**Hand-over after the visit to the fire equipment maker**

They build pumps and hose gear and sell to fire brigades through dealers. Their brigades can't reach fires high on towers, so they want a firefighting hose drone: it carries a hose up from the street and sprays the facade. They expect to sell 200 a year.

- Lifts 70 kg of filled hose to 110 m and hovers loaded for 10 minutes. There is no power supply at the roadside.
- Takes their 25 mm hose with a Storz 25 coupling. Their pump gives 40 bar at the ground. They want at least 150 litres a minute at 110 m. Water parts on the aircraft are rated for 20 bar.
- The jet leaves at least 0.5 m ahead of the rotors, so the downwash doesn't break it up.
- Starts from a clear space of 4 by 4 m.
- Stows in a van bay 2.0 m long, 1.5 m wide and 1.0 m high. Loose pieces may be up to 1.2 m long.
- Weighs at most 95 kg ready to fly without hose, since four people carry it. Nothing swapped between flights weighs over 20 kg.
- Crews wear gloves. Getting the rotors ready and renewing the energy supply must need no tools.
- If one drive fails, the pilot must have time to drop the hose and land.
- The crew must be able to stop all drives from outside the rotors and also while working at the aircraft. A lost electronics supply must not stop the motors in the air.
- Works in spray, rain and soot, from -10 to 40 °C.

Dealers repair by swapping units, so a damaged drive should come off without stripping the aircraft.

The works cost should stay below 30,000 euros. They would rather accept some weight than pay for expensive structure.

## Design

**What a 110 m hose asks of the rotors**

1. **Load cases.** I allow 93 kg for the aircraft, 90 for its pieces and some 3 for the leads, so take-off is 163 kg, or 1,599 N. A 10 mm outlet at 20 bar recoils with 2 × 2 MPa × 78.5 mm² = 314 N. The aircraft leans about 11° to hold that. I take hard landings as 2 g with the hose dropped.

2. **Eight rotors in four coaxial pairs.** Four single rotors are lighter, but one failed drive brings the aircraft down. Eight in a flat ring, with 1,220 mm propellers 1,300 mm apart, need about 4.4 m and miss the 4 m space. Pairs on a 2,000 mm diagonal take 2.63 m across and 3.31 m along, lance included. Eight motors of 40 kgf, less 15% for the lower rotors' disturbed air, give 272 kgf, 1.7 times take-off weight. With one motor out, its partner would have to lift 163 / 4 = 41 kgf with its 40, and 42.5 at the rear, as the hook hangs 70 mm behind the centre. So the flight controller moves lift to the other diagonal: with at most 30 kgf each on the failed arm and its opposite, the other pairs carry up to 55 of their 68. That takes some 19 N m a motor and lasts only seconds; whether they are enough to drop the hose is to be tested.

3. **Direct drive.** Hover takes about 28 kW, or 3.5 kW a motor. At 2,120 rpm and 90% efficiency that is 14.2 N m, and 14.8 in the rear pairs. A motor rated for 13 would fall short, so these are rated for 15, with 24 peak. That leaves 1% on an estimate, so winding heat at 40 °C is to be tested; too much would call for a larger motor. There is no reducer. Two 6003 bearings carry at most 392 N of thrust, far below their rating.

**Thrust through a joint that folds**

4. **Arms fold down.** Folded up, the pods would stand about 1.15 m high. Folded down they hang 43 mm off the ground. The 10 mm pin lies 29 mm below the arm's axis, so thrust presses the milled faces shut and the latch doesn't carry it. Full thrust of 785 N at 455 mm makes 357 N m. Over some 54 mm from pin to contact that is 6.6 kN, or 42 MPa in the pin in double shear.

5. **Latch and brake.** An over-centre lever pulls two eye bolts with 450 N each, 71.5 mm above the pin: 64 N m. The arm's weight makes 28 N m, or 56 in a 2 g landing. On each side two slotted quadrants run between three friction linings. They hold 8 × 0.3 × 590 N × 45 mm = 64 N m, so a released arm doesn't drop on a hand. One quadrant a side would hold 32, too little on wet linings; with two, half the friction is still enough. Lifting an arm takes up to 92 N m, or about 175 N at the pod's outer end. The latch can't do that alone, so the crew holds the pod up until the lever is shut. The linings bend each stud's M5 neck to some 900 MPa, so the studs are hardened 17-4PH steel, which yields near 1,170. The thread's life in folds is still to be worked out.

6. **Aluminium tube, not carbon.** Carbon would save weight, but the cost aim favours sawn 7075 tube and laser-cut plate that takes threads directly. The root tube, 50 × 3, sees 785 N × 760 mm at its block: 121 MPa. The outer tube, 50 × 2, sees 78 MPa where it leaves the hinge. Each root block sits between plates 80 mm apart. Two 8 mm pins pass its moment on as 636 N m / 84.5 mm = 7.5 kN per plate.

**Drives that a dealer can swap**

7. **One pod half, eight times.** Two identical milled halves clamp each arm tube, and a dowel clocks them. Controllers sit on the sides in the rotor wash under vented covers. The motor screws lie inside the pod, so a dealer unplugs and swaps the whole pod.

8. **Folding blades.** Each blade turns on an 8 mm shoulder screw held on both sides. With its mass centre near 0.27 m, a 190 g blade pulls about 3.8 kN at 2,600 rpm, or 38 MPa in the screw. A wave spring's friction, 0.6 N m against 0.44 from the blade's weight, keeps a blade where it is put. A strap ties the parked blades to the arm.

**Water ahead of the downwash**

9. **A fixed lance.** A swivelling lance would aim by itself, but it adds a drive and a moving seal in the spray. The pilot aims with the aircraft. The nozzle ends 1,995 mm ahead of the centre, 0.68 m beyond the rotor tips. One long tube would break the 1.2 m stowage limit, so two sections screw together, and the loose front one is 1.02 m long. There is no relief valve on board, so a blocked nozzle brings 29 bar at 110 m and 40 near the ground. Lance, elbow and joints are therefore rated for 40 bar, at which the 32 × 2 tube sees 28 MPa. Its free front 1.07 m buckles at about 3.2 kN, against 314 N of recoil. Two stays run from the lance to lugs on the landing gear's front brace.

10. **Hose on a hook, not on the pipe.** A 150 kg electric hook takes the 690 N. The hose runs on slack to the coupling beside it, and when it falls it opens the coupling by a lanyard.

**417 A above a wet frame**

11. **Two packs.** A single 36 kg pack breaks the 20 kg limit, so there are two of 18 kg, 44 Ah each. 88 Ah / 417 A is 12.7 minutes, or 10.1 using 80%. Packs of 15 kg and 37 Ah would save 6 kg but give only 9 minutes. They lie on top under a formed ABS canopy, which lets satellite signals through. Thumb screws, cam buckles and hand plugs open without tools. The screws' heads are 12 mm high, as 4 mm would give a glove little hold.

12. **Stopping.** A bistable contactor stays closed if the 12 V supply fails. A radio stop or a button under the tail opens it, and either one blocks reclosing. Each controller has its own 125 A fuse. Two regulators give the 12 V. If both failed, throttle signals and stops would go too, so a 1.5 Ah battery on the upper plate then feeds flight controller, radio and stops. They draw 1.4 A, and it switches off after 15 minutes, when 0.35 Ah is gone. The hook isn't on it but on the second regulator alone. If that fails, the hose comes down with the aircraft, even after a lost drive. This stays open until the hook gets a second feed from the battery's rail.

13. **Leads through the arms.** Five leads per arm run inside the tubes. A rubber seal grips them at the root. A loose coil beyond it holds 158 mm of slack, and folding takes 56.

14. **Landing gear.** Welded 22 × 3 tube. A drift of 0.5 g puts 114 N on each leg, which over the 503 mm from ground to socket is at most 76 MPa.

**Making 200 a year**

- Laser: plates, webs, quadrants, hub plates, lugs and bus bars; hanger cheeks and tray also go to the brake. Holes stay clear of the bends.
- Milling: root blocks, hinges, levers, pods, hub yokes, clamps, canopy posts, elbow and leg sockets, shaped for few set-ups.
- Turning: lance fittings, nozzle, standoffs and trunnions.
- Sawn or bent tube: arms, lance, stays and landing gear.
- Vacuum forming: canopy, with 3° of draft. One cheap tool suits 200.
- Injection moulding: pod covers, as 1,600 a year repay a mould.
- Pressed or die-cut: seals, boots, gasket and pad.
- Etched: both circuit boards.
- Bought: motors, controllers, blades, packs, 12 V battery, contactor, shunt, hook, coupling, sensors, radio and standard hardware.

**Assembly and service**

1. Weld and coat the gear; screw on the lower plate, posts and lance hanger.
2. Fit sensors, power units, boards and bus bars.
3. Set in the arm roots and webs.
4. Build the arms with their pods, pin them to the roots, set brakes and latches, thread and plug the leads.
5. Close the frame with the upper plate; fit the flight controller.
6. Fit lance, nozzle and stays; pressure-test at 40 bar.
7. Fit tray, packs and canopy, then the propellers last.

For service, canopy and tray come off and a hatch opens the plugs.

**Check against the brief**

- 70 kg of hose: thrust is 1.7 times take-off weight; to be tested in flight.
- 10 minutes: missed on 80% of the charge once climb and landing are counted. 88 Ah × 0.8 / 417 A is 10.1 minutes at 93 kg, so hardly anything is in hand for climb and landing, and current grows with take-off weight to the power of 1.5. The packs need more charge at the same weight; flights, also at -10 °C, are to be tested.
- 150 l/min at 110 m: to be tested. Lift takes 11 bar and hose friction an estimated 20, which leaves 9 bar and 200 l/min, well below the lance's rating.
- Storz 25: met, the coupling drawn has that end.
- 20 bar: lance, elbow and joints are rated for 40, with 28 MPa in the tube, as a blocked nozzle can bring that much; joints to be pressure-tested at 40 bar.
- Jet 0.5 m ahead: met, 0.68 m.
- 4 by 4 m: met, 3.31 by 2.63 m.
- Van bay: met, about 1.63 by 1.29 by 0.82 m of 2.0 by 1.5 by 1.0, with the front lance section off; that piece is 1.02 m of 1.2.
- 95 kg: estimated at 93 kg, which leaves only 2 in hand; to be weighed.
- 20 kg per swapped item: met, 18 kg.
- No tools for rotors and packs: met, but the canopy's thumb screws and the detent pins' 19 mm rings must be tried with gloves, and enlarged if they fail. The lance does need spanners and a screwdriver.
- One drive lost: to be tested. The partner's 40 kgf don't carry the 41 to 42.5 of its arm, so all depends on the flight controller moving lift to the other diagonal in time; there the pairs carry up to 55 of their 68. With the hose gone, the partner has 93 / 4 = 23 kgf to lift.
- Lost supply: met if one 12 V regulator fails, as the contactor stays closed and the flight controller hangs on both. If both fail, the 12 V battery feeds flight controller, radio and stops for 15 minutes, longer than the packs can hover with the hose. Without it they last up to 29 minutes at 180 A, so the pilot must land before the 15 are over; the changeover is to be tested.
- Stops: to be proved with blades off. They need 12 V to open the contactor; either of two regulators gives it, and if both fail, the 12 V battery does for 15 minutes.
- Spray and temperature: to be tested. Motor windings are not enclosed, so their maker must confirm a coating against water and soot.
- Unit repair: met by the pod swap, though one bad motor means taking off a whole pod.
- Cost: not costed, so the 30,000 euros aren't shown; parts and labour must be priced before release. Aluminium structure, repeated pod halves and the formed canopy serve it.
- Fold brake: it holds 64 against 28 N m, so half the friction is still enough; wet linings need a test.

design.py (build123d, millimetres) builds the pieces and their assembly, and ends with product, the parts list, where each made piece names the folder of its shop programs. Its other words: bodies: what moves as one, the first standing still; joins: how the copies of a body hold; joints: a tree, each at 0 in the pose drawn; stops: copies that meet at the end of a range; loops: pins that close a linkage; cables: drawn only; order: each copy with the way it comes from, and how far; show: about six seconds of the product at work; carries: the load of its use; yearly: how many are made in a year; spec: the ratings, loads, sizes and flows of such a product; drives: what moves each axis; tools: tool points with their payload; balances: it walks, flies, swims or balances. Part 1 of 4:

FILE: design.py
"""Firefighting hose drone: four folding arms, eight rotors in coaxial pairs, one fixed lance. The nose points along -x."""
import math

from build123d import *


# Layout
ARM_Z, ROTOR_R, HINGE_R = 600, 1000, 545
ARM_ANGLES = {"rear right": 45, "front right": 135, "front left": 225, "rear left": 315}
ROTOR_POSES = [110, 35, 8, 125, 140, 345, 80, 75]  # heading of the upper and the lower propeller of each arm
TUBE_D, ROOT_WALL, ARM_WALL = 50, 3, 2
LEAD_IN, EDGE_BREAK, SLIT = 0.5, 1, 1  # chamfers, and the gap of a split clamp
PLUG_GRIP = 0.04  # how much plugs and bushes are larger than their seats
CLEAR = {3: 3.4, 4: 4.5, 5: 5.5, 6: 6.6, 8: 9}  # ISO 273 clearance holes
PITCH = {3: 0.5, 4: 0.7, 5: 0.8, 6: 1, 8: 1.25}
DOWEL_D, DOWEL_L, DOWEL_OUT, DOWEL_GRIP = 6, 12, 2.5, 0.02  # a pressed pin's hole is reamed that much under

# Canopy
CANOPY_X, CANOPY_Y, NOSE_Y, SIDE_X = 300, 205, 133, 203  # the rim's octagon
RIM_Z, LEDGE_Z, CROWN_Z = 563.5, 796, 818
LEDGE_X, LEDGE_Y, END_SLOPE, SHOULDER_SLOPE = 198, 160, 32, 30
CROWN_FRONT, CROWN_REAR, CROWN_Y = -142, 103, 120
CROWN_FRONT_SLOPE, CROWN_REAR_SLOPE, CROWN_SIDE_SLOPE = 29, 24, 40
CANOPY_DRAFT, CANOPY_WALL, CANOPY_ROUND = 3, 2.45, 9
BEAD_H, BEAD_SLOPE, BEAD_ROUND = 3, 35, 7  # formed into the walls: a rib on each side, and a pad on the tail
RIB_X, RIB_W, RIB_TOP, TAIL_PAD_W, TAIL_PAD_TOP = 75, 16, 765, 84, 630
NOTCH_D, BOOT_D, BOOT_BORE, BOOT_L = 58, 61, 47, 56  # a foam boot is stretched and bonded onto each root, and fills its notch, squeezed by a quarter
CANOPY_SCREW_X, CANOPY_SCREW_Z = 95, 622
CANOPY_HOLE, CANOPY_HOLE_DROP = 8.5, 0.75  # the screws start by hand while the canopy still rides 1.5 high on its foam
GASKET_T, GASKET_OUT, GASKET_IN = 5, 5, 6  # the rim sinks 1.5 into the foam, which keeps spray out; the bay breathes through the drains in its floor

# Frame
PLATE_GAP, LOWER_T, UPPER_T = 80, 5, 4
FLOOR_Z, ROOF_Z = ARM_Z - PLATE_GAP / 2, ARM_Z + PLATE_GAP / 2
BELLY_Z, DECK_Z = FLOOR_Z - LOWER_T, ROOF_Z + UPPER_T
LOWER_OUT, UPPER_IN = 5, 9  # the plates' edges, from the rim
EAR_W, EAR_Y = 76, 246
BLOCK_R, BLOCK_L, BLOCK_W, BLOCK_FOOT, BLOCK_ROUND, BLOCK_SHOULDER = 190, 100, 60, 22, 9, 4
BLOCK_SCREW_X, BLOCK_SCREW_Y, BLOCK_THREAD, ROOT_SCREW_X = (BLOCK_L - BLOCK_FOOT) / 2, 21, 14, -28
SHEAR_PIN_D, SHEAR_PIN_L, SHEAR_PIN_IN = 8, 20, 14.5  # two pins pass each arm's bending moment to the plates
ROOT_START = BLOCK_R - BLOCK_L / 2 + BLOCK_SHOULDER
STANDOFF_D, STANDOFF_X, STANDOFF_Y, STANDOFF_THREAD = 12, 278, 95, 14
POST_W, POST_Y, POST_BACK = 14, 187, 7
WEB_L, WEB_T, TAB_W, TAB_PITCH, TAB_PLAY = 172, 4, 30, 100, 0.2
HATCH_D, DRAIN_D = 190, 6
DRAIN_AT = [(x, y) for x in (-60, 60) for y in (-174, 174)]

# Arm hinge, from the middle of its faces, x along the arm
HINGE_W, HINGE_BORE, PIN_D, PIN_Z, KNUCKLE_R = 60, 33, 10, -29, 10
FORK_L, SPIGOT_L, FORK_SCREW_X = 28, 75, -65
GLUE_GAP, SPIGOT_GAP = 0.4, 0.5  # on the diameter: drawn tube of 50 +-0.15, bore +-0.2, keeps a bond line of 0.12 or more; bonded in a jig
FORK_SLOT, FORK_SLOT_TOP, TONGUE_GAP, HEAD_ROUND = 28, -18, 1.5, 6
SLEEVE_HEAD, SLEEVE_L, SLEEVE_SCREW_X, TONGUE_W, RELIEF_TOP = 26, 110, 70, 25.8, -15
BUSH_D, BUSH_L, BUSH_FLANGE, BUSH_T = 12, 12, 18, 1
GUIDE_BORE, GUIDE_L, GUIDE_SUNK = 29, 12, 0.2  # a nylon bush lines each mouth of the bore
# Fold brake: on each side of the sleeve two quadrants are pinched between three linings on a stud in the fork. Eight faces x 0.3 x 590 N x 45 mm
# hold 64 N m against the arm's 28, so it stays wherever it is let go, even with half the friction; the end of the slot is the stop
FOLD, STUD_R, STUD_ANGLE, STUD_D, STUD_L, STUD_SEAT, STUD_THREAD = 91, 45, 103, 6, 16, 4, 14
QUADRANT_R, QUADRANT_T, QUADRANT_SLOT, QUADRANT_LOW, QUADRANT_IN = 54, 3, 6.4, -19, (-24, 13)
QUADRANT_SCREWS, QUADRANT_THREAD = [(9, 44), (17, 22)], 10.5  # from the pin
LINING_D, LINING_T, PRESSURE_T = 18, 1.5, 1.6
DISC_D, DISC_BORE, DISC_T = 12.5, 6.2, 0.7  # DIN 2093 A, 1.0 high when free
BRAKE_STACK, LINK_STACK = (2, 1.6), (4, 3.4)  # discs in series, and their fitted height
# Latch: the links' line lies 3.5 under the lever's pivot, so the shut lever is past centre. Disc springs pull each link with 450 N;
# they give 0.33 more at dead centre, and 25 N at its tail lifts the lever
BACK_NUT_GAP = 0.3  # the back nuts stand off, so that the springs' force goes through the hinge's faces; they push the arm down
LINK_Z, CATCH_X, TRUNNION_X, PIVOT_X, PIVOT_Z, DETENT_X = 42.5, -8, 76, 20, 46, 102
CATCH_W, CATCH_R, LINK_Y, LINK_L, EYE_T = 25.6, 7.5, 16.5, 100, 7
LUG_W, PIVOT_LUG, DETENT_LUG, LUG_TOP = 8, 16, 12, 53
LEVER_W, LEVER_R, LEVER_BOTTOM, LEVER_END, TAIL_X, TAIL_Z, TAIL_T = 19, 9, 33, 122, 148, 61, 5
TRUNNION_D, TRUNNION_PLAY, TRUNNION_END_D, TRUNNION_L, TRUNNION_FLATS = 12, 0.06, 11.5, 46, 9
LEVER_PIN_L, DETENT_D, DETENT_EYE, DETENT_PULL = 18, 5, 6, 28
TIE_R, TIE_W, TIE_T = 760, 25, 5  # the strap for the parked blades stays wound round the arm in flight

# Pod, from the crossing of arm and rotor axis
POD_X, POD_Y, POD_Z, POD_STEP_X, POD_STEP_Z = 72, 36, 44, 57, 30
POD_LAND, POCKET_X, POCKET_Y, POCKET_Z, POCKET_R = 10, 52, 31, 35, 6.5
WINDOW_FROM, WINDOW_TO, WINDOW_Z = 20, 45, 14
POD_SCREW_X, POD_SCREW_Y, SIDE_SCREW_X, SIDE_SCREW_Z = 64, 30, 42, 39.5
COVER_X, COVER_Y, COVER_Z, COVER_WALL, COVER_ROUND, COVER_FOOT, COVER_DRAFT = 57, 58.5, 47, 2.2, 10, 3, 1.5
LENS_X, LENS_W, LENS_H, LAMP_T = 35, 18, 36, 3
ESC_X, ESC_Z, ESC_T, ESC_FIN, ESC_TAB = 47, 30, 11, 5, 3
PHASE_Z, PHASE_PLUG, FEED_X, FEED_PLUG, PLUG_DEPTH = -20, (30, 6.5, 16), (WINDOW_FROM + WINDOW_TO) / 2, (22, 11, 26), 8  # the controller's plugs
MOTOR_D, MOTOR_H, MOTOR_BASE_D, MOTOR_BASE_H, MOTOR_PCD, MOTOR_PILOT = 118, 72, 92, 14, 60, 20
STATOR_D, STATOR_H, STATOR_Z, SLOTS, POLES, MOTOR_TUBE_D = 111, 22, 27, 24, 28, 44
SHAFT_D, BEARING_D, BEARING_W, BEARING_ZS = 17, 35, 10, (12, 46)  # bearings 6003
HUB_PCD, HUB_PILOT, HUB_W, YOKE_T, HUB_PLATE_T, BLADE_PIVOT = 31, 12, 36, 11, 6, 36
YOKE_FOOT_X, YOKE_FOOT_H = 27, 3  # the ears stand clear of the motor, over the blades' lock nuts
TONGUE_R, BLADE_T, WASHER_T, BLADE_PIN_D, BLADE_PIN_L = 16, 12, 1, 8, 25
# The stack of blade and washers has 0.3 of play, and a wave spring in the yoke sets its friction: 150 N, 0.6 N m
BLADE_PLAY, WAVE_D, WAVE_BORE, WAVE_POCKET_D, WAVE_POCKET = 0.3, 24, 18, 24.5, 1.2
YOKE_H = YOKE_T + BLADE_PLAY + BLADE_T + 2 * WASHER_T
SHOULDER_SEAT = BLADE_PIN_L - HUB_PLATE_T - YOKE_H + YOKE_T  # the lock nut draws the screw's shoulder onto this seat
BLADE_Z = MOTOR_H + YOKE_H - WASHER_T - BLADE_T / 2  # above the motor's foot
BLADE_FOLD, BLADE_PARK = 91, 75
BLADE_ROWS = [  # along the blade, chord, thickness, pitch; 1220 over the tips
    (22, 28, 11, 0), (60, 42, 12, 9), (110, 76, 12, 19), (170, 98, 11, 18), (250, 97, 9.5, 14), (330, 86, 8, 12),
    (410, 72, 6.5, 10), (490, 56, 5, 8), (545, 40, 3.5, 7), (574, 18, 2, 7)]

# Landing gear
GEAR_D, GEAR_WALL, LEG_X, SKID_Y, SKID_Z, SPLAY = 22, 3, 190, 260, 16, 3.5
SKID_FLAT, SKID_BEND_R, SKID_RISE, SKID_TIP = 310, 90, 14, 74
SLEEVE_D, SLEEVE_WALL, SLEEVE_FROM, SLEEVE_TO = 32, 5.3, 218, 303
COPE_START, BRACE_D, BRACE_WALL, BRACE_Z, BRACE_VENT = 4, 16, 3, 222, 3
SOCKET_D, SOCKET_L, SOCKET_FLATS, SOCKET_FLANGE, SOCKET_FLOOR = 32, 52, 30, 10, 6
SOCKET_SCREW_X, LEG_BOLT_Z = 24, -34
LEG_TOP = (BELLY_Z - SKID_Z) / math.cos(math.radians(SPLAY))  # from the skid's axis to the plate
LEG_TOP_Y = SKID_Y - LEG_TOP * math.sin(math.radians(SPLAY))
BRACE_Y = SKID_Y - (BRACE_Z - SKID_Z) * math.tan(math.radians(SPLAY))

# Lance, from the crossing of its axis with the inlet's
LANCE_Z, LANCE_DIP, LANCE_D, LANCE_WALL, LANCE_TUBE_L = 423, 1.5, 32, 2, 885
WAY_D, OUTLET_D, FITTING_D, FITTING_SPIGOT = 19, 10, 36, 60  # the spigots back the tube where its welds soften it
FITTING_PLAY = 0.3  # the spigots slide into the tube as it is drawn
THREAD_D, THREAD_PITCH, THREAD_L, GROOVE_D, GROOVE_W = 27, 1.5, 13, 24, 3  # M27 x 1.5, O-ring 24 x 2
SEAT_D, SEAT_L, PORT_THREAD, PORT_L = 27.3, 4.5, 19, 26
COLLAR_L, LANCE_SOCKET_L, NOZZLE_L, NOZZLE_BODY, NOZZLE_TIP_D = 27, 32, 62, 25, 26
SPANNER, FLATS_FROM, FLATS_TO, LOCK_W = 32, 10, 22, 16  # flats on each side of a joint, and a band clamp across it
ELBOW_FRONT, ELBOW_REAR, ELBOW_LOW, ELBOW_TOP, HANGER_W = -45, 24, -38, 40, 50
INLET_D, INLET_PITCH, INLET_THREAD, INLET_L = 33.25, 2.309, 17, 25  # G1, ISO 228
HANGER_BOLT_Z, ELBOW_BOLT_XS, SADDLE_X, STAY_X = 30, (-33, 12), -235, -930
LANCE_CLAMP_T, LANCE_CAP_H, LANCE_SCREW_Y = 20, 21, 20.5
CHEEK_T, CHEEK_FRONT, CHEEK_REAR, CHEEK_FLANGE, CHEEK_LOW = 3, -262, 110, 25, 435
CHEEK_SCREW_XS, CHEEK_SCREW_Y = (-190, -75, 20, 80), 41.5
RELEASE_X, RELEASE_Z, RELEASE_BOLT = 70, 525, 16
STAY_D, STAY_WALL, STAY_TILT, STAY_NEAR_Y, STAY_FAR_Y, STAY_FLAT, STAY_END = 12, 2, 11, 12, 218, 28, 9
STAY_LUG_REACH, STAY_LUG_W, STAY_LUG_T, STAY_LUG_R = 26, 28, 4, 9  # welded to the front brace on its neutral axis
STAY_VENT_D, STAY_VENT_X = 2, 690
SECTION_L = COLLAR_L + LANCE_TUBE_L + LANCE_SOCKET_L

# Batteries and electrics
BATTERY_L, BATTERY_W, BATTERY_H = 364, 186, 118
BATTERY_Y, TRAY_L = BATTERY_W / 2, BATTERY_L + 1
TRAY_T, TRAY_W, SPACER_H, PAD_T = 2, 390, 5, 4
TRAY_LIP, TRAY_LIP_W, TRAY_FLARE, TRAY_FLARE_ANGLE = 15, 340, 13, 30  # the lips lead a pack in from 6 mm off
TRAY_Z = DECK_Z + SPACER_H
BATTERY_Z = TRAY_Z + TRAY_T + PAD_T
TRAY_SCREWS = [(i * x, j * y) for x, y in ((155, 60), (45, 135)) for i in (-1, 1) for j in (-1, 1)]
STRAP_X, STRAP_W, STRAP_T, STRAP_Y = 72, 25, 1.5, BATTERY_Y + BATTERY_W / 2
PLUG_Z, PLUG_L, PLUG_POLES = 702, 22, 20
LEAD_XS, WINDOW_X, WINDOW_SIZE = [(258, 258), (243, 232)], 246, (50, 180)  # plus and minus leads loop down through one window, which their plugs pass
GROMMET_D, GROMMET_WALL, GROMMET_LIP = 20, 2.5, 2
PDB_Z, PDB_T, PDB_SIDE, PDB_CORNER, PDB_POST = 590, 3, 82, 88, 70
OUTLET_R, OUTLET_Y, OUTLET_W, OUTLET_H, OUTLET_L, OUTLET_POLES, ESC_PLUG_L = 66, 12.5, 24, 11, 24, 12, 16
FUSE_X, FUSE_SIZE, FUSE_PINS = -16, (20, 10, 12), [(-6.5, 0), (6.5, 0)]  # one ahead of each socket
# Each arm's five leads lie on a ring: its radius in the root's seal, in the coils and in the hinge; the coils' ends and turns
POWER_D, SIGNAL_D, RING_SEAL, RING_COIL, RING_HINGE = 6.5, 5, 13, 17.5, 6.2
RING_ANGLES = {(1, 1): 18, (1, -1): -54, (-1, 1): 234, (-1, -1): 162, "signal": 90}
ROOT_COIL, ARM_COIL = (156, 440, 3), (660, 990, 2)
SEAL_L, SEAL_GRIP, SEAL_FLANGE, SEAL_FLANGE_T = 12, 1.4, 49, 2
OUTLET_DRILL, OUTLET_PINS = 5, [(2, OUTLET_POLES / 2), (2, -OUTLET_POLES / 2)]
TERMINAL_DRILL, TERMINAL_PINS = 1.5, [(2.54 * i, 2.54 * j) for i in sorted(range(-7, 8), key=abs) for j in (0, 1, -1, 2, -2)]
TERMINAL_Y, TERMINAL_L, TERMINAL_W, TERMINAL_PITCH, BAR_Z, BAR_T, BAR_W = 20, 40, 18, 22, 608, 4, 22
SWITCH_X, SWITCH_Y, SWITCH_POLES, SWITCH_FOOT = 146, 32, 40, 42
BAR_RUN = (SWITCH_X - SWITCH_POLES / 2, SWITCH_Y - TERMINAL_Y)
LUG_T, LUG_L, LUG_D, LUG_ANGLES = 3, 34, 12, (26, -16)
TAP_T, TAP_L, TAP_D, TAP_RING, TAP_BARREL, TAP_ANGLE = 1, 28, 7, 14, 14, 120  # a ring lug on top of each pole's main lugs takes the thin leads
HUB_BOARD_X, HUB_BOARD_Z, HUB_BOARD_L, HUB_BOARD_W, HUB_BOARD_T, HUB_BOARD_EDGE = -166, 570, 88, 116, 1.6, 5
HUB_PORTS = {  # the hub board's sockets, from its middle
    "rear left": (37, -33), "front left": (37, -11), "front right": (37, 11), "rear right": (37, 33),
    "payload supply": (16, -36), "stop": (16, -18), "coil": (16, 0), "release": (16, 18), "flight supply": (16, 36),
    "receiver": (-17, -38), "tail antenna": (-17, -22), "shunt": (-17, -8), "height radar": (-17, 8), "camera": (-17, 22), "nose antenna": (-17, 37), "backup": (-17, 51),
    "front radar": (-37, -41), "radio": (-37, -28), "controller": (-37, -11), "throttle": (-37, 10), "first feed": (-37, 27), "second feed": (-37, 40)}
RADIO_X, RADIO_H, RADIO_FOOT = -239, 20, 54
REGULATOR_Y, REGULATOR_H, REGULATOR_FOOT = 138, 28, 60
RECEIVER_AT, RECEIVER_H, RECEIVER_FOOT, RECEIVER_LEAD = (-242, -100), 20, 32, (-205, -70)
BACKUP_AT, BACKUP_W, BACKUP_H, BACKUP_FOOT, BACKUP_LEAD = (-242, 102), 40, 44, 42, (-205, 70)
SENSOR_AT = {"camera": (-232, 88), "front radar": (-232, -88), "height radar": (230, 88)}
SENSOR_SCREW, LEAD_HOLE = 18, 12
STOP_AT, STOP_D, STOP_THREAD, STOP_DEEP = (235, -88), 22, 13, 47
CONTROLLER_X, CONTROLLER_FEET, CONTROLLER_BASE, DAMPER_H, DAMPER_STUD, POST_STUD = -238, (40, 90), 3, 14, 10, 6
GNSS_AT, GNSS_STUD, GNSS_H, GNSS_D = [(-210, 132), (210, -132)], 10, 130, 40  # their tops stand above the packs'
AERIAL_AT, AERIAL_L, AERIAL_D = [(-168, -186), (-168, 186)], 200, 22

LOW = (Align.CENTER, Align.CENTER, Align.MIN)
HIGH = (Align.CENTER, Align.CENTER, Align.MAX)
SIDES = (1, -1)


def sin(degrees):
    return math.sin(math.radians(degrees))


def cos(degrees):
    return math.cos(math.radians(degrees))


def tan(degrees):
    return math.tan(math.radians(degrees))


def toward(at, way):
    """A place whose z axis points along way."""
    return Location(Plane(origin=at, z_dir=way))


def bolt_circle(diameter):
    return [(diameter / 2 * cos(a), diameter / 2 * sin(a)) for a in range(45, 360, 90)]


def bore(at, way, d, depth, lead_in=0):
    """In the open part: a hole from the face at that point, along way."""
    with Locations(toward(at, way)):
        Cylinder(d / 2, depth, align=LOW, mode=Mode.SUBTRACT)
        if lead_in:
            Cone(d / 2 + lead_in, d / 2, lead_in, align=LOW, mode=Mode.SUBTRACT)


def tapped(at, way, d, depth):
    """In the open part: a blind thread, and its core hole three pitches deeper."""
    bore(at, way, d, depth)
    bore(at, way, d - PITCH[d], depth + 3 * PITCH[d])


def lever_swing(fold):
    """How far the links have turned the lever when the arm is folded by that angle."""
    pivot, crank = Vector(PIVOT_X, PIVOT_Z - PIN_Z), Vector(TRUNNION_X - PIVOT_X, LINK_Z - PIVOT_Z)
    to_catch = Vector(CATCH_X, LINK_Z - PIN_Z).rotate(Axis.Z, fold) - pivot
    corner = math.acos((crank.length ** 2 + to_catch.length ** 2 - (TRUNNION_X - CATCH_X) ** 2) / (2 * crank.length * to_catch.length))
    return math.degrees(math.atan2(to_catch.Y, to_catch.X) - corner - math.atan2(crank.Y, crank.X)) % 360


LEVER_SWING = round(lever_swing(FOLD), 1)
STUD_X, STUD_Z = STUD_R * cos(STUD_ANGLE), PIN_Z + STUD_R * sin(STUD_ANGLE)
SLEEVE_W = HINGE_W + 2 * LINING_T  # the quadrants lie on its sides
ARMS = [Pos(0, 0, ARM_Z) * Rot(0, 0, a) for a in ARM_ANGLES.values()]
HINGES = [arm * Pos(HINGE_R, 0, 0) for arm in ARMS]
PODS = [arm * Pos(ROTOR_R, 0, 0) for arm in ARMS]
HALVES = [pod * Rot(flip, 0, 0) for pod in PODS for flip in (0, 180)]  # upper, lower
MOTORS = [half * Pos(0, 0, POD_Z) for half in HALVES]
ROTORS = [Pos(m.position) * Rot(0, 0, a) * Rot(180 * (k % 2), 0, 0) for k, (m, a) in enumerate(zip(MOTORS, ROTOR_POSES))]
HANDS = [1, -1, -1, 1, 1, -1, -1, 1]  # 1 turns counterclockwise, seen from above
PIVOTS = [rotor * Rot(0, 0, a) * Pos(BLADE_PIVOT, 0, BLADE_Z) for rotor in ROTORS for a in (0, 180)]
BLADES = [pivot * Rot(180 * (k // 2 % 2), 0, 0) for k, pivot in enumerate(PIVOTS)]  # top face skyward
BLOCKS = [arm * Pos(BLOCK_R, 0, 0) for arm in ARMS]
BLOCK_HOLES = [(i * BLOCK_SCREW_X, j * BLOCK_SCREW_Y) for i in SIDES for j in SIDES]
BLOCK_SCREWS = [tuple((block * Pos(hole)).position)[:2] for block in BLOCKS for hole in BLOCK_HOLES]
SHEAR_PINS = [tuple((block * Pos(-BLOCK_SCREW_X, 0)).position)[:2] for block in BLOCKS]
STANDOFFS = [(i * STANDOFF_X, j * STANDOFF_Y) for i in SIDES for j in SIDES]
POSTS = [(i * CANOPY_SCREW_X, j * POST_Y) for i in SIDES for j in SIDES]
WEBS = [Rot(0, 0, a) * Pos(0, r, 0) for a, r in ((0, POST_Y), (90, STANDOFF_X), (180, POST_Y), (270, STANDOFF_X))]
CANOPY_SCREW_Y = CANOPY_Y - (CANOPY_SCREW_Z - RIM_Z) * tan(CANOPY_DRAFT)
CANOPY_SCREWS = [toward((i * CANOPY_SCREW_X, j * CANOPY_SCREW_Y, CANOPY_SCREW_Z), (0, j * cos(CANOPY_DRAFT), sin(CANOPY_DRAFT))) for i in SIDES for j in SIDES]
CANOPY_HOLES = [Pos(0, 0, -CANOPY_HOLE_DROP) * screw for screw in CANOPY_SCREWS]
LEGS = [Pos(i * LEG_X, j * SKID_Y, SKID_Z) * Rot(0, 0, 90 - 90 * j) * Rot(SPLAY, 0, 0) for j in SIDES for i in SIDES]
SOCKETS = [leg * Pos(0, 0, LEG_TOP) for leg in LEGS]
SOCKET_SCREWS = [(i * LEG_X + s * SOCKET_SCREW_X, j * LEG_TOP_Y) for j in SIDES for i in SIDES for s in SIDES]
SKIDS = [Pos(0, j * SKID_Y, SKID_Z) for j in SIDES]
LANCE = Pos(0, 0, LANCE_Z) * Rot(0, -LANCE_DIP, 0)
JOINTS = [LANCE * Pos(ELBOW_FRONT - k * SECTION_L, 0, 0) * Rot(0, -90, 0) for k in range(3)]  # z points to the nozzle
HANGER_BOLTS = [(RELEASE_X + s * RELEASE_BOLT, RELEASE_Z) for s in SIDES]
HANGER_BOLTS += [(p.X, p.Z) for x in (*ELBOW_BOLT_XS, SADDLE_X) for p in [(LANCE * Pos(x, 0, HANGER_BOLT_Z)).position]]
STAY_LUG_PLANE = Pos(-LEG_X, 0, BRACE_Z) * Rot(0, STAY_TILT, 0) * Pos(-STAY_LUG_REACH, 0, -STAY_LUG_T / 2)
STAY_PLANE = STAY_LUG_PLANE * Pos(0, 0, -STAY_WALL)  # the middle of the stays' flat ends
STAY_CLAMP = LANCE * Pos(STAY_X, 0, 0)
STAY_RUN = -(STAY_PLANE.inverse() * STAY_CLAMP * Pos(0, 0, -LANCE_D)).position.X
STAY_SEAT = STAY_CLAMP.inverse() * STAY_PLANE * Pos(-STAY_RUN, 0, STAY_WALL)  # the saddle's face, in its own frame
STAY_SPAN = math.hypot(STAY_RUN, STAY_FAR_Y - STAY_NEAR_Y)
STAYS = [STAY_PLANE * Pos(-STAY_RUN, s * STAY_NEAR_Y, 0) * Rot(0, 0, s * math.degrees(math.atan2(STAY_FAR_Y - STAY_NEAR_Y, STAY_RUN))) for s in SIDES]
PDB_POSTS = [(PDB_POST * cos(a), PDB_POST * sin(a)) for a in range(0, 360, 90)]
OUTLETS = [Rot(0, 0, a) * Pos(OUTLET_R, s * OUTLET_Y, PDB_Z + PDB_T) for a in ARM_ANGLES.values() for s in SIDES]
FUSES = [outlet * Pos(FUSE_X, OUTLET_POLES / 2, 0) for outlet in OUTLETS]
BARS = [Pos(0, s * TERMINAL_Y, BAR_Z) * Rot(0, 0, s * math.degrees(math.atan2(BAR_RUN[1], BAR_RUN[0]))) for s in SIDES]
BAR_HOLES = [(x, 0) for x in (-TERMINAL_PITCH / 2, TERMINAL_PITCH / 2, math.hypot(*BAR_RUN))]
TERMINALS = [bar * Pos(0, 0, PDB_Z + PDB_T - BAR_Z) for bar in BARS]
HUB_BOARD_HOLES = [(i * (HUB_BOARD_L / 2 - HUB_BOARD_EDGE), j * (HUB_BOARD_W / 2 - HUB_BOARD_EDGE)) for i in SIDES for j in SIDES]
HUB_POSTS = [(HUB_BOARD_X + x, y) for x, y in HUB_BOARD_HOLES]
UNIT_SCREWS = [(SWITCH_X + i * SWITCH_FOOT, j * SWITCH_Y) for j in SIDES for i in SIDES]
UNIT_SCREWS += [(RADIO_X, s * RADIO_FOOT) for s in SIDES] + [(i * REGULATOR_FOOT, j * REGULATOR_Y) for j in SIDES for i in SIDES]
RECEIVER_SCREWS = [(RECEIVER_AT[0], RECEIVER_AT[1] + s * RECEIVER_FOOT) for s in SIDES]
BACKUP_SCREWS = [(BACKUP_AT[0], BACKUP_AT[1] + s * BACKUP_FOOT) for s in SIDES]
SENSOR_SCREWS = [(x + s * SENSOR_SCREW, y) for x, y in SENSOR_AT.values() for s in SIDES]
CHEEK_SCREWS = [(x, s * CHEEK_SCREW_Y) for s in SIDES for x in CHEEK_SCREW_XS]
DAMPERS = [(CONTROLLER_X + i * CONTROLLER_FEET[0] / 2, j * CONTROLLER_FEET[1] / 2) for i in SIDES for j in SIDES]
LUGS = [Pos(SWITCH_X + SWITCH_POLES / 2, j * SWITCH_Y, BAR_Z + k * LUG_T) * Rot(0, 0, j * a) for j in SIDES for k, a in enumerate(LUG_ANGLES)]
TAP_LUGS = [Pos(SWITCH_X + SWITCH_POLES / 2, j * SWITCH_Y, BAR_Z + 2 * LUG_T) * Rot(0, 0, j * TAP_ANGLE) for j in SIDES]  # plus, minus
BATTERIES = [Pos(0, j * BATTERY_Y, BATTERY_Z) for j in SIDES]
RELEASE_LEAD = (RELEASE_X + RELEASE_BOLT, 0)
DECK_LEADS = [(CONTROLLER_X, 0), RECEIVER_LEAD, BACKUP_LEAD]


# ---------------------------------------------------------------- canopy and frame
def rim_outline(out=0):
    """The canopy's rim, grown by out."""
    with BuildSketch() as rim:
        half = [(CANOPY_X, -NOSE_Y), (CANOPY_X, NOSE_Y), (SIDE_X, CANOPY_Y), (-SIDE_X, CANOPY_Y)]
        Polygon(*half, *[(-x, -y) for x, y in half], align=None)
        if out:
            offset(amount=out, kind=Kind.INTERSECTION)
    return rim.sketch


def canopy_body(inset, skirt=0):
    """The faceted hull as a solid, inset from the canopy's outer face; skirt runs on below the rim."""

    def facet(at, heading, slope):
        way = Vector(sin(slope) * cos(heading), sin(slope) * sin(heading), cos(slope))
        split(bisect_by=Plane(Vector(at) - way * inset, z_dir=way), keep=Keep.BOTTOM)

    with BuildPart() as crown:
        with Locations((0, 0, CROWN_Z - inset)):
            Box(2 * CANOPY_X, 2 * CANOPY_Y, CROWN_Z - LEDGE_Z, align=HIGH)
        facet((CROWN_REAR, 0, CROWN_Z), 0, CROWN_REAR_SLOPE)
        facet((CROWN_FRONT, 0, CROWN_Z), 180, CROWN_FRONT_SLOPE)
        for s in SIDES:
            facet((0, s * CROWN_Y, CROWN_Z), s * 90, CROWN_SIDE_SLOPE)
    with BuildPart() as hull:
        with BuildSketch(Plane.XY.offset(RIM_Z - skirt)):
            add(rim_outline(skirt * tan(CANOPY_DRAFT) - inset / cos(CANOPY_DRAFT)))
        extrude(amount=LEDGE_Z - inset - RIM_Z + skirt, taper=CANOPY_DRAFT)
        for s in SIDES:
            facet((s * LEDGE_X, 0, LEDGE_Z), 90 - 90 * s, END_SLOPE)
            facet((0, s * LEDGE_Y, LEDGE_Z), s * 90, SHOULDER_SLOPE)
        fillet([e for e in hull.edges() if e.center().Z > RIM_Z + 1], CANOPY_ROUND - inset)
        add(crown.part)
        fillet([e for e in hull.edges() if e.center().Z > LEDGE_Z - inset + 1], CANOPY_ROUND - inset)
        less = inset * tan(BEAD_SLOPE / 2)
        for x, y, heading, width, top in [(CANOPY_X, 0, 0, TAIL_PAD_W, TAIL_PAD_TOP), *[(RIB_X, s * CANOPY_Y, s * 90, RIB_W, RIB_TOP) for s in SIDES]]:
            with BuildSketch(Pos(x, y, RIM_Z) * Rot(0, 0, heading) * Rot(0, -CANOPY_DRAFT, 0) * Pos(-inset, 0, 0) * Plane.YZ.location):
                RectangleRounded(width - 2 * less, 2 * (top - RIM_Z - less), BEAD_ROUND - less)
            extrude(amount=BEAD_H, taper=90 - BEAD_SLOPE)
        split(bisect_by=Plane.XY.offset(RIM_Z - skirt), keep=Keep.TOP)
    return hull.part


def make_canopy():
    outside, inside = canopy_body(0), canopy_body(CANOPY_WALL)
    with BuildPart() as canopy:
        add(outside)
        add(inside, mode=Mode.SUBTRACT)
        for arm in ARMS:
            with BuildSketch(Plane(arm * Pos(BLOCK_R + BLOCK_L / 2, 0, -PLATE_GAP / 2) * Plane.YZ.location)):
                SlotCenterToCenter(PLATE_GAP, NOTCH_D, rotation=90)
            extrude(amount=CANOPY_X - CANOPY_Y, mode=Mode.SUBTRACT)
        with Locations(*CANOPY_HOLES):
            Cylinder(CANOPY_HOLE / 2, 4 * CANOPY_WALL, mode=Mode.SUBTRACT)
    return canopy.part


def make_canopy_gasket():
    outer, inner = rim_outline(GASKET_OUT), rim_outline(-GASKET_IN)
    with BuildPart() as gasket:
        with BuildSketch():
            add(outer)
            add(inner, mode=Mode.SUBTRACT)
            with Locations(*[(x, math.copysign(CANOPY_Y - GASKET_IN, y)) for x, y in POSTS]):
                Rectangle(POST_W + 2, 8, mode=Mode.SUBTRACT)
        extrude(amount=GASKET_T)
    return gasket.part


BOOT_FOOT = ARM_Z - FLOOR_Z - GASKET_T + 1  # it sinks 1 into the gasket


def make_root_boot():
    """Along z, from the root block outward; y is up."""
    with BuildPart() as boot:
        with BuildSketch():
            Circle(BOOT_D / 2)
            Rectangle(BOOT_D, BOOT_FOOT, align=(Align.CENTER, Align.MAX))
            Circle(BOOT_BORE / 2, mode=Mode.SUBTRACT)
        extrude(amount=BOOT_L)
    return boot.part


def make_root_seal():
    """Shuts the root's bore and grips the leads, so that no pull reaches their plugs. Along z, outward; y is up."""
    with BuildPart() as seal:  # slit with a knife from each hole to the rim, to go round the finished leads
        Cylinder((TUBE_D - 2 * ROOT_WALL + SEAL_GRIP) / 2, SEAL_L, align=LOW)
        chamfer(seal.edges().group_by(Axis.Z)[-1], EDGE_BREAK)
        Cylinder(SEAL_FLANGE / 2, SEAL_FLANGE_T, align=HIGH)
        for lead, angle in RING_ANGLES.items():
            with Locations((RING_SEAL * cos(angle), RING_SEAL * sin(angle))):
                Hole((SIGNAL_D if lead == "signal" else POWER_D) / 2)
    return seal.part


def frame_holes():
    """What both plates share: holes for root blocks, standoffs and posts, and the webs' slots."""
    with BuildSketch() as holes:
        with Locations(*BLOCK_SCREWS):
            Circle(CLEAR[6] / 2)
        with Locations(*SHEAR_PINS):
            Circle((SHEAR_PIN_D + 0.1) / 2)
        with Locations(*STANDOFFS, *POSTS):
            Circle(CLEAR[5] / 2)
        with Locations(*WEBS), GridLocations(TAB_PITCH, 0, 2, 1):
            Rectangle(TAB_W + 2 * TAB_PLAY, WEB_T + TAB_PLAY)
    return holes.sketch


LOWER_TAPS = {3: HUB_POSTS, 4: UNIT_SCREWS + PDB_POSTS, 5: CHEEK_SCREWS}
UPPER_TAPS = {4: TRAY_SCREWS + DAMPERS + RECEIVER_SCREWS + BACKUP_SCREWS}


def make_lower_plate():
    outline, holes = rim_outline(LOWER_OUT), frame_holes()
    with BuildPart() as plate:
        with BuildSketch() as blank:
            add(outline)
            with GridLocations(2 * LEG_X, 0, 2, 1):
                Rectangle(EAR_W, 2 * EAR_Y)  # ears for the legs
            fillet(blank.vertices(), 12)
            add(holes, mode=Mode.SUBTRACT)
            for d, places in ((CLEAR[6], SOCKET_SCREWS + AERIAL_AT), (CLEAR[4], SENSOR_SCREWS), (DRAIN_D, DRAIN_AT),
                              (LEAD_HOLE, SENSOR_AT.values()), (GROMMET_D, [RELEASE_LEAD]), (STOP_D + 0.3, [STOP_AT]), *[(d, p) for d, p in LOWER_TAPS.items()]):
                with Locations(*places):
                    Circle(d / 2, mode=Mode.SUBTRACT)
        extrude(amount=LOWER_T)
    return plate.part


def make_upper_plate():
    outline, holes = rim_outline(-UPPER_IN), frame_holes()
    with BuildPart() as plate:
        with BuildSketch() as blank:
            add(outline)
            fillet(blank.vertices(), 12)
            add(holes, mode=Mode.SUBTRACT)
            Circle(HATCH_D / 2, mode=Mode.SUBTRACT)  # a hand reaches the eight plugs
            with Locations((HUB_BOARD_X, 0), (SWITCH_X, 0)):
                RectangleRounded(76, 90, 12, mode=Mode.SUBTRACT)  # and the hub board and the terminals
            with Locations((WINDOW_X, 0)):
                RectangleRounded(*WINDOW_SIZE, 12, mode=Mode.SUBTRACT)
            with GridLocations(0, 2 * REGULATOR_Y, 1, 2):
                RectangleRounded(56, 56, 12, mode=Mode.SUBTRACT)
            for d, places in ((GROMMET_D, DECK_LEADS), (GNSS_STUD + 0.5, GNSS_AT), *UPPER_TAPS.items()):
                with Locations(*places):
                    Circle(d / 2, mode=Mode.SUBTRACT)
        extrude(amount=UPPER_T)
    return plate.part


def make_web():
    with BuildPart() as web:
        with BuildSketch():
            Rectangle(WEB_L, PLATE_GAP)
            with GridLocations(TAB_PITCH, 0, 2, 1):
                Rectangle(TAB_W, PLATE_GAP + 2 * UPPER_T)
            with GridLocations(WEB_L / 3 - 3, 0, 3, 1):
                RectangleRounded(42, 52, 10, mode=Mode.SUBTRACT)
        extrude(amount=WEB_T)
    return web.part


def make_standoff():
    with BuildPart() as standoff:
        Cylinder(STANDOFF_D / 2, PLATE_GAP, align=LOW)
        chamfer(standoff.edges().filter_by(GeomType.CIRCLE), LEAD_IN)
        tapped((0, 0, 0), (0, 0, 1), 5, STANDOFF_THREAD)
        tapped((0, 0, PLATE_GAP), (0, 0, -1), 5, STANDOFF_THREAD)
    return standoff.part


POST_SCREW = Pos(-CANOPY_SCREW_X, -POST_Y, -FLOOR_Z) * CANOPY_SCREWS[0] * Pos(0, 0, -CANOPY_WALL)  # on the post's leaning face


def make_canopy_post():
    face = Plane(POST_SCREW)
    with BuildPart() as post:
        with Locations((0, -POST_BACK, 0)):
            Box(POST_W, CANOPY_Y - POST_Y + POST_BACK, PLATE_GAP, align=(Align.CENTER, Align.MIN, Align.MIN))
        split(bisect_by=face, keep=Keep.BOTTOM)
        tapped((0, 0, 0), (0, 0, 1), 5, STANDOFF_THREAD - 3)
        tapped((0, 0, PLATE_GAP), (0, 0, -1), 5, STANDOFF_THREAD - 3)
        tapped(face.origin, -face.z_dir, 5, 12)
    return post.part


def make_root_block():
    """Along the arm; a foot at each end meets both plates."""
    top = PLATE_GAP / 2
    with BuildPart() as block:
        with BuildSketch(Plane.XZ):
            Rectangle(BLOCK_L, PLATE_GAP)
            with GridLocations(0, BLOCK_W + top, 1, 2):
                RectangleRounded(BLOCK_L - 2 * BLOCK_FOOT, top, BLOCK_ROUND, mode=Mode.SUBTRACT)
        extrude(amount=BLOCK_W / 2, both=True)
        bore((BLOCK_L / 2, 0, 0), (-1, 0, 0), TUBE_D - 2 * ROOT_WALL, BLOCK_L)
        bore((BLOCK_L / 2, 0, 0), (-1, 0, 0), TUBE_D + GLUE_GAP, BLOCK_L - BLOCK_SHOULDER, LEAD_IN)
        bore((ROOT_SCREW_X, BLOCK_W / 2, 0), (0, -1, 0), 5, BLOCK_W)
        bore((-BLOCK_SCREW_X, 0, top), (0, 0, -1), SHEAR_PIN_D - DOWEL_GRIP, PLATE_GAP)
        for s in SIDES:
            for x, y in BLOCK_HOLES:
                tapped((x, y, s * top), (0, 0, -s), 6, BLOCK_THREAD)
    return block.part


# ---------------------------------------------------------------- arms
ROOT_L = HINGE_R - FORK_L - ROOT_START
ARM_START = HINGE_R + SLEEVE_HEAD
ARM_L = ROTOR_R + POD_LAND - ARM_START


def arm_tube(length, wall, screw_xs):
    with BuildPart() as tube:
        with BuildSketch(Plane.YZ):
            Circle(TUBE_D / 2)
            Circle(TUBE_D / 2 - wall, mode=Mode.SUBTRACT)
        extrude(amount=length)
        for x in screw_xs:
            bore((x, -TUBE_D, 0), (0, 1, 0), 5.2, 2 * TUBE_D)
    return tube.part


ROOT_HOLE_XS = [BLOCK_R + ROOT_SCREW_X - ROOT_START, HINGE_R + FORK_SCREW_X - ROOT_START]


def make_root_tube():
    return arm_tube(ROOT_L, ROOT_WALL, ROOT_HOLE_XS)


def make_arm_tube():
    plain = arm_tube(ARM_L, ARM_WALL, [SLEEVE_SCREW_X - SLEEVE_HEAD])
    with BuildPart() as tube:
        add(plain)
        bore((ROTOR_R - ARM_START, 0, 0), (0, 0, -1), DOWEL_D + 0.1, TUBE_D)  # the pod's dowel clocks it
    return tube.part


def hinge_head(width):
    """Across the hinge: a flat roof for the latch, flat sides for the brake, and a square foot for the pin."""
    with BuildSketch() as section:
        with Locations((0, HINGE_W / 2)):
            Rectangle(width, HINGE_W / 2 + KNUCKLE_R - PIN_Z, align=(Align.CENTER, Align.MAX))
        fillet(section.vertices().group_by(Axis.Y)[-1], HEAD_ROUND)
    return section.sketch


def hinge_barrel():
    """Round, with a flat roof for the latch."""
    r = HINGE_W / 2
    with BuildSketch() as section:
        Circle(r)
        Polygon((0, 0), (r * cos(45), r * sin(45)), (r * tan(22.5), r), (-r * tan(22.5), r), (-r * cos(45), r * sin(45)), align=None)
    return section.sketch


SPIGOT_D = TUBE_D - 2 * ROOT_WALL - SPIGOT_GAP


def make_hinge_fork():
    section, roof, top = hinge_head(HINGE_W), HINGE_W / 2, LINK_Z + CATCH_R
    with BuildPart() as fork:
        with BuildSketch(Plane.YZ) as head:
            add(section)
            Rectangle(CATCH_W, top, align=(Align.CENTER, Align.MIN))  # the lug for the links
            fillet([v for v in head.vertices() if abs(v.X) < CATCH_W / 2 + 1 and roof - 2 < v.Y < top - 1], 4.5)
        extrude(amount=-FORK_L)
        with BuildSketch(Plane.XZ):
            with Locations((0, roof + 3)):
                Rectangle(FORK_L, top - roof - 3, align=(Align.MAX, Align.MIN))
            with BuildSketch(Plane.XZ, mode=Mode.PRIVATE) as lug:
                Polygon((0, roof), (0, top), (CATCH_X - CATCH_R, top), (-FORK_L, roof + 3), (-FORK_L, roof), align=None)
                fillet(lug.vertices().group_by(Axis.Y)[-1], CATCH_R - 1)
            add(lug.sketch_local, mode=Mode.SUBTRACT)
        extrude(amount=CATCH_W, both=True, mode=Mode.SUBTRACT)
        with BuildSketch(Plane.XZ):
            with Locations((0, PIN_Z)):
                Circle(KNUCKLE_R)
        extrude(amount=HINGE_W / 2, both=True)
        with BuildSketch(Plane.YZ.offset(-FORK_L)):
            Circle(SPIGOT_D / 2)
        extrude(amount=-SPIGOT_L)
        chamfer(fork.edges().group_by(Axis.X)[0], LEAD_IN)
        with BuildSketch(Plane.YZ.offset(-KNUCKLE_R - TONGUE_GAP)):  # room for the sleeve's tongue
            with Locations((0, FORK_SLOT_TOP)):
                RectangleRounded(FORK_SLOT, HINGE_W, 2.6, align=(Align.CENTER, Align.MAX))
        extrude(amount=3 * KNUCKLE_R, mode=Mode.SUBTRACT)
        bore((0, 0, 0), (-1, 0, 0), HINGE_BORE, FORK_L + SPIGOT_L, LEAD_IN)
        bore((-FORK_L - SPIGOT_L, 0, 0), (1, 0, 0), HINGE_BORE, 1, LEAD_IN)
        bore((0, HINGE_W / 2, PIN_Z), (0, -1, 0), PIN_D, HINGE_W, LEAD_IN)
        bore((CATCH_X, CATCH_W / 2, LINK_Z), (0, -1, 0), 6, CATCH_W)
        bore((FORK_SCREW_X, HINGE_W / 2, 0), (0, -1, 0), 5, HINGE_W)
        for s in SIDES:  # the stud's shoulder doesn't reach the floor of its seat, so its thread sets the brake
            bore((STUD_X, s * HINGE_W / 2, STUD_Z), (0, -s, 0), STUD_D + 0.1, STUD_SEAT)
            tapped((STUD_X, s * HINGE_W / 2, STUD_Z), (0, -s, 0), 5, STUD_THREAD)
    return fork.part


def make_hinge_sleeve():
    head, barrel, roof = hinge_head(SLEEVE_W), hinge_barrel(), HINGE_W / 2
    with BuildPart() as sleeve:
        for section, length in ((head, SLEEVE_HEAD), (barrel, SLEEVE_L)):
            with BuildSketch(Plane.YZ):
                add(section)
            extrude(amount=length)
        with BuildSketch(Plane.YZ):  # room for the fork's cheeks
            with Locations(*[(s * (TONGUE_W + HINGE_W) / 2, RELIEF_TOP) for s in SIDES]):
                RectangleRounded(HINGE_W, HINGE_W, 4.5, align=(Align.CENTER, Align.MAX))
        extrude(amount=KNUCKLE_R + 0.5, mode=Mode.SUBTRACT)
        with BuildSketch(Plane.XZ):
            with Locations((0, PIN_Z)):
                Circle(KNUCKLE_R)
        extrude(amount=TONGUE_W / 2, both=True)
        for x, length in ((PIVOT_X, PIVOT_LUG), (DETENT_X, DETENT_LUG)):
            with Locations((x, 0, roof)):
                Box(length, LUG_W, LUG_TOP - roof, align=LOW)
        bore((0, 0, 0), (1, 0, 0), HINGE_BORE, SLEEVE_L, LEAD_IN)
        bore((SLEEVE_L, 0, 0), (-1, 0, 0), TUBE_D + GLUE_GAP, SLEEVE_L - SLEEVE_HEAD, LEAD_IN)
        for s in SIDES:
            bore((0, s * TONGUE_W / 2, PIN_Z), (0, -s, 0), BUSH_D, TONGUE_W, EDGE_BREAK)
            for x, z in QUADRANT_SCREWS:
                tapped((x, s * SLEEVE_W / 2, PIN_Z + z), (0, -s, 0), 5, QUADRANT_THREAD)
        bore((PIVOT_X, LUG_W / 2, PIVOT_Z), (0, -1, 0), DOWEL_D - DOWEL_GRIP, LUG_W)
        bore((DETENT_X, LUG_W / 2, PIVOT_Z), (0, -1, 0), DETENT_EYE, LUG_W)  # takes up where the lever comes to rest
        bore((SLEEVE_SCREW_X, HINGE_W, 0), (0, -1, 0), 5, 2 * HINGE_W)
    return sleeve.part


def make_fold_quadrant():
    """About the hinge pin; x along the arm, y up."""
    play = math.degrees((QUADRANT_SLOT - STUD_D) / 2 / STUD_R)
    with BuildPart() as quadrant:
        with BuildSketch() as blank:
            Circle(QUADRANT_R)
            with Locations((SLEEVE_HEAD - 1, QUADRANT_LOW)):
                Rectangle(2 * QUADRANT_R, 2 * QUADRANT_R, align=(Align.MAX, Align.MIN), mode=Mode.INTERSECT)
            with Locations(QUADRANT_IN):  # clear of the pin's head and nut
                RectangleRounded(2 * QUADRANT_R, 2 * QUADRANT_R, 10, align=(Align.MIN, Align.MAX), mode=Mode.SUBTRACT)
            fillet([v for v in blank.vertices() if v.X > SLEEVE_HEAD - 2 or v.Y < QUADRANT_LOW + 1], 6)
            with BuildLine(mode=Mode.PRIVATE) as track:  # it starts early, so that the hinge's faces close first
                CenterArc((0, 0), STUD_R, STUD_ANGLE - 2, FOLD + 2 - play)
            SlotArc(track.wire(), QUADRANT_SLOT, mode=Mode.SUBTRACT)
            with Locations(*QUADRANT_SCREWS):
                Circle(5.2 / 2, mode=Mode.SUBTRACT)
        extrude(amount=QUADRANT_T)
    return quadrant.part


def make_latch_lever():
    top, roof, heel = PIVOT_Z + LEVER_R, HINGE_W / 2, (PIVOT_X + TRUNNION_X) / 2
    with BuildPart() as lever:
        with BuildSketch(Plane.XZ) as side:
            Polygon((PIVOT_X, PIVOT_Z - LEVER_R), (heel - 8, roof), (heel + 8, roof), (TRUNNION_X, LEVER_BOTTOM), (LEVER_END - 6, LEVER_BOTTOM),
                    (LEVER_END + 2, top - TAIL_T), (TAIL_X, TAIL_Z - TAIL_T), (TAIL_X, TAIL_Z), (LEVER_END, top), (PIVOT_X, top), align=None)
            fillet([v for v in side.vertices() if TRUNNION_X - 1 < v.X < TAIL_X - 1], 6.5)
            fillet(side.vertices().group_by(Axis.X)[-1], 2)
            with Locations((PIVOT_X, PIVOT_Z)):
                Circle(LEVER_R)
        extrude(amount=LEVER_W / 2, both=True)
        with BuildSketch():
            with Locations((PIVOT_X, 0)):
                SlotCenterToCenter(PIVOT_LUG + 10, LUG_W + 0.4)
            with Locations((DETENT_X, 0)):
                SlotCenterToCenter(DETENT_LUG + 5, LUG_W + 0.4)
        extrude(amount=TAIL_Z, mode=Mode.SUBTRACT)
        for x, z, d in ((PIVOT_X, PIVOT_Z, DOWEL_D + 0.03), (TRUNNION_X, LINK_Z, TRUNNION_D), (DETENT_X, PIVOT_Z, DETENT_D + 0.2)):
            bore((x, LEVER_W / 2, z), (0, -1, 0), d, LEVER_W)
    return lever.part


def make_trunnion():
    """Along z; the links pass along x."""
    with BuildPart() as trunnion:
        Cylinder(TRUNNION_END_D / 2, TRUNNION_L)
        chamfer(trunnion.edges().filter_by(GeomType.CIRCLE), LEAD_IN)
        Cylinder((TRUNNION_D - TRUNNION_PLAY) / 2, LEVER_W + 1)
        with Locations(*[(i * (TRUNNION_FLATS + TRUNNION_D) / 2, 0, j * (LEVER_W + 1 + TRUNNION_L) / 2) for i in SIDES for j in SIDES]):
            Box(TRUNNION_D, TRUNNION_D, TRUNNION_L, mode=Mode.SUBTRACT)
        for s in SIDES:
            bore((-TRUNNION_D, 0, s * LINK_Y), (1, 0, 0), 6.2, 2 * TRUNNION_D)
    return trunnion.part

# ---------------------------------------------------------------- pods
def make_pod_half():
    with BuildPart() as half:
        with BuildSketch():
            RectangleRounded(2 * POD_X, 2 * POD_Y, 6)
        extrude(amount=POD_STEP_Z)
        Box(2 * POD_STEP_X, 2 * POD_Y, POD_Z, align=LOW)
        with Locations((POCKET_X + 4 - POD_X, 0, 0)):  # the slit; the outer ends of the halves meet
            Box(2 * POD_X, 3 * POD_Y, SLIT, mode=Mode.SUBTRACT)
        bore((POD_LAND, 0, 0), (-1, 0, 0), TUBE_D, 2 * POD_X)
        with BuildSketch():
            with GridLocations(POCKET_X + POD_LAND, 0, 2, 1):
                RectangleRounded(POCKET_X - POD_LAND, 2 * POCKET_Y, POCKET_R)
        extrude(amount=POCKET_Z, mode=Mode.SUBTRACT)
        with Locations(((WINDOW_FROM + WINDOW_TO) / 2, 0, 0)):
            Box(WINDOW_TO - WINDOW_FROM, 3 * POD_Y, 2 * WINDOW_Z, mode=Mode.SUBTRACT)
        bore((0, 0, POD_Z), (0, 0, -1), MOTOR_PILOT, 3)
        bore((0, 0, 0), (0, 0, 1), DOWEL_D - DOWEL_GRIP, POD_Z)
        for x, y in bolt_circle(MOTOR_PCD):
            bore((x, y, 0), (0, 0, 1), CLEAR[6], POD_Z)
        for i in SIDES:
            bore((i * POD_SCREW_X, POD_SCREW_Y, 0), (0, 0, 1), CLEAR[5], POD_Z)
            tapped((i * POD_SCREW_X, -POD_SCREW_Y, 0), (0, 0, 1), 5, 14)
            for j in SIDES:
                tapped((i * SIDE_SCREW_X, j * POD_Y, SIDE_SCREW_Z), (0, -j, 0), 4, 10)
    return half.part


COVER_SCREWS = [(s * SIDE_SCREW_X, s * SIDE_SCREW_Z) for s in SIDES]
ESC_SCREWS = [(-s * SIDE_SCREW_X, s * SIDE_SCREW_Z) for s in SIDES]


def cover_body(inset):
    """The cover as a solid, inset from its outer face; it has a recess for each screw."""
    with BuildPart() as body:
        with BuildSketch(Plane.XZ.offset(-POD_Y)):
            RectangleRounded(2 * (COVER_X - inset), 2 * (COVER_Z - inset), COVER_ROUND - inset)
        extrude(amount=POD_Y + inset - COVER_Y, taper=COVER_DRAFT)
        fillet(body.edges().group_by(Axis.Y)[-1], COVER_ROUND - 2 - inset)
        with BuildSketch(Plane.XZ.offset(-COVER_Y)):
            with Locations(*[(x, z + math.copysign(10, z)) for x, z in COVER_SCREWS]):
                SlotCenterToCenter(20, 10.5 + 2 * inset, rotation=90)
        extrude(amount=COVER_Y - POD_Y - (0 if inset else COVER_FOOT), taper=COVER_DRAFT, mode=Mode.SUBTRACT)
        if inset:  # where the recesses meet the wall, and their floors
            fillet([e for e in body.edges(Select.NEW) if e.center().Y > POD_Y + 1], 0.8)
        else:
            fillet([e for e in body.edges().group_by(Axis.Y)[1] if abs(e.center().Z) < COVER_Z - 1], 0.8)
    return body.part


def make_pod_cover():
    outside, inside = cover_body(0), cover_body(COVER_WALL)
    with BuildPart() as cover:
        add(outside)
        add(inside, mode=Mode.SUBTRACT)
        for x, z in COVER_SCREWS:
            bore((x, POD_Y, z), (0, 1, 0), CLEAR[4], COVER_FOOT)
        with BuildSketch() as mouth:  # air and the phase leads pass under the motors
            with Locations((0, POD_Y)):
                Trapezoid(62, ESC_T + 0.5, 85, align=(Align.CENTER, Align.MIN))
            fillet(mouth.vertices().group_by(Axis.Y)[-1], 2)
        extrude(amount=COVER_Z, both=True, mode=Mode.SUBTRACT)
        with BuildSketch(Plane.XZ.offset(-COVER_Y)):
            with GridLocations(2 * LENS_X, 0, 2, 1):
                SlotOverall(LENS_H + 0.6, LENS_W + 0.6, rotation=90)
            with GridLocations(8, 50, 5, 2):
                SlotOverall(22, 3.5, rotation=90)  # vents
        extrude(amount=COVER_WALL, mode=Mode.SUBTRACT)
    return cover.part


def hub_outline(pin_hole):
    with BuildSketch() as outline:
        SlotCenterToCenter(2 * BLADE_PIVOT, HUB_W)
        Circle(HUB_PILOT / 2, mode=Mode.SUBTRACT)
        with Locations(*bolt_circle(HUB_PCD)):
            Circle(CLEAR[5] / 2, mode=Mode.SUBTRACT)
        with GridLocations(2 * BLADE_PIVOT, 0, 2, 1):
            Circle(pin_hole / 2, mode=Mode.SUBTRACT)
    return outline.sketch


def make_hub_yoke():
    outline = hub_outline(6.2)
    with BuildPart() as yoke:
        extrude(outline, amount=YOKE_H)
        for s in SIDES:  # the bar that is left between the blades stops them
            with Locations((s * (BLADE_PIVOT - TONGUE_R - 0.3 + HUB_W), 0, YOKE_T)):
                Box(2 * HUB_W, 2 * HUB_W, YOKE_H, align=LOW, mode=Mode.SUBTRACT)
            with Locations((s * (YOKE_FOOT_X + HUB_W), 0, 0)):
                Box(2 * HUB_W, 2 * HUB_W, YOKE_FOOT_H, align=LOW, mode=Mode.SUBTRACT)
            bore((s * BLADE_PIVOT, 0, YOKE_T), (0, 0, -1), BLADE_PIN_D, SHOULDER_SEAT)
            bore((s * BLADE_PIVOT, 0, YOKE_T), (0, 0, -1), WAVE_POCKET_D, WAVE_POCKET)
        bore((0, 0, 0), (0, 0, 1), HUB_PILOT, 1, LEAD_IN)
    return yoke.part


def make_hub_plate():
    outline = hub_outline(BLADE_PIN_D)
    with BuildPart() as plate:
        extrude(outline, amount=HUB_PLATE_T)
    return plate.part


# ---------------------------------------------------------------- landing gear
def tube_along_z(d, wall, start, end):
    with BuildPart() as tube:
        with BuildSketch(Plane.XY.offset(start)):
            Circle(d / 2)
            Circle(d / 2 - wall, mode=Mode.SUBTRACT)
        extrude(amount=end - start)
    return tube.part


LEG_END = LEG_TOP - SOCKET_FLOOR
BRACE_END = BRACE_Y - 8.5


def make_leg():
    """From the skid's axis upward."""
    tube = tube_along_z(GEAR_D, GEAR_WALL, COPE_START, LEG_END)
    with BuildPart() as leg:
        add(tube)
        bore((-GEAR_D, 0, 0), (1, 0, 0), GEAR_D, 2 * GEAR_D)  # coped to the skid
        bore((-GEAR_D, 0, LEG_TOP + LEG_BOLT_Z), (1, 0, 0), 5.2, 2 * GEAR_D)
    return leg.part


def brace_copes():
    return [Plane((0, s * BRACE_Y, 0), z_dir=(0, -s * sin(SPLAY), cos(SPLAY))) for s in SIDES]


def make_brace():
    with BuildPart() as brace:
        with BuildSketch(Plane.XZ):
            Circle(BRACE_D / 2)
            Circle(BRACE_D / 2 - BRACE_WALL, mode=Mode.SUBTRACT)
        extrude(amount=BRACE_END, both=True)
        with Locations(*brace_copes()):
            Cylinder(GEAR_D / 2, 2 * GEAR_D, mode=Mode.SUBTRACT)
        bore((0, 0, 0), (0, 0, -1), BRACE_VENT, BRACE_D)  # vents the welds, in the middle, where sway doesn't bend it
    return brace.part


def make_stay_lug():
    """From its hole; the brace lies toward +x."""
    foot = STAY_LUG_REACH - BRACE_D / 2
    with BuildPart() as lug:
        with BuildSketch() as blank:
            Polygon((foot, -STAY_LUG_W / 2), (foot, STAY_LUG_W / 2), (-STAY_LUG_R, STAY_LUG_R), (-STAY_LUG_R, -STAY_LUG_R), align=None)
            fillet(blank.vertices().group_by(Axis.X)[0], STAY_LUG_R - 2)
            Circle(CLEAR[5] / 2, mode=Mode.SUBTRACT)
        extrude(amount=STAY_LUG_T)
    return lug.part


SKID_END = Pos(SKID_FLAT, 0, SKID_BEND_R) * Rot(0, -SKID_RISE, 0) * Pos(0, 0, -SKID_BEND_R)  # where the bend ends


def make_skid():
    bend, tip = SKID_END.position, (SKID_END * Pos(SKID_TIP, 0, 0)).position
    with BuildPart() as skid:
        with BuildLine() as path:
            Line((-SKID_FLAT, 0, 0), (SKID_FLAT, 0, 0))
            for s in SIDES:
                TangentArc((s * SKID_FLAT, 0, 0), (s * bend.X, 0, bend.Z), tangent=(s, 0, 0))
                Line((s * bend.X, 0, bend.Z), (s * tip.X, 0, tip.Z))
        with BuildSketch(Plane(tip, z_dir=tip - bend)):
            Circle(GEAR_D / 2)
            Circle(GEAR_D / 2 - GEAR_WALL, mode=Mode.SUBTRACT)
        sweep(path=path.wire())
    return skid.part


def make_skid_sleeve():
    return tube_along_z(SLEEVE_D, SLEEVE_WALL, SLEEVE_FROM, SLEEVE_TO)


SOCKET_TOP = Rot(-SPLAY, 0, 0)  # the face under the plate, in the socket's frame
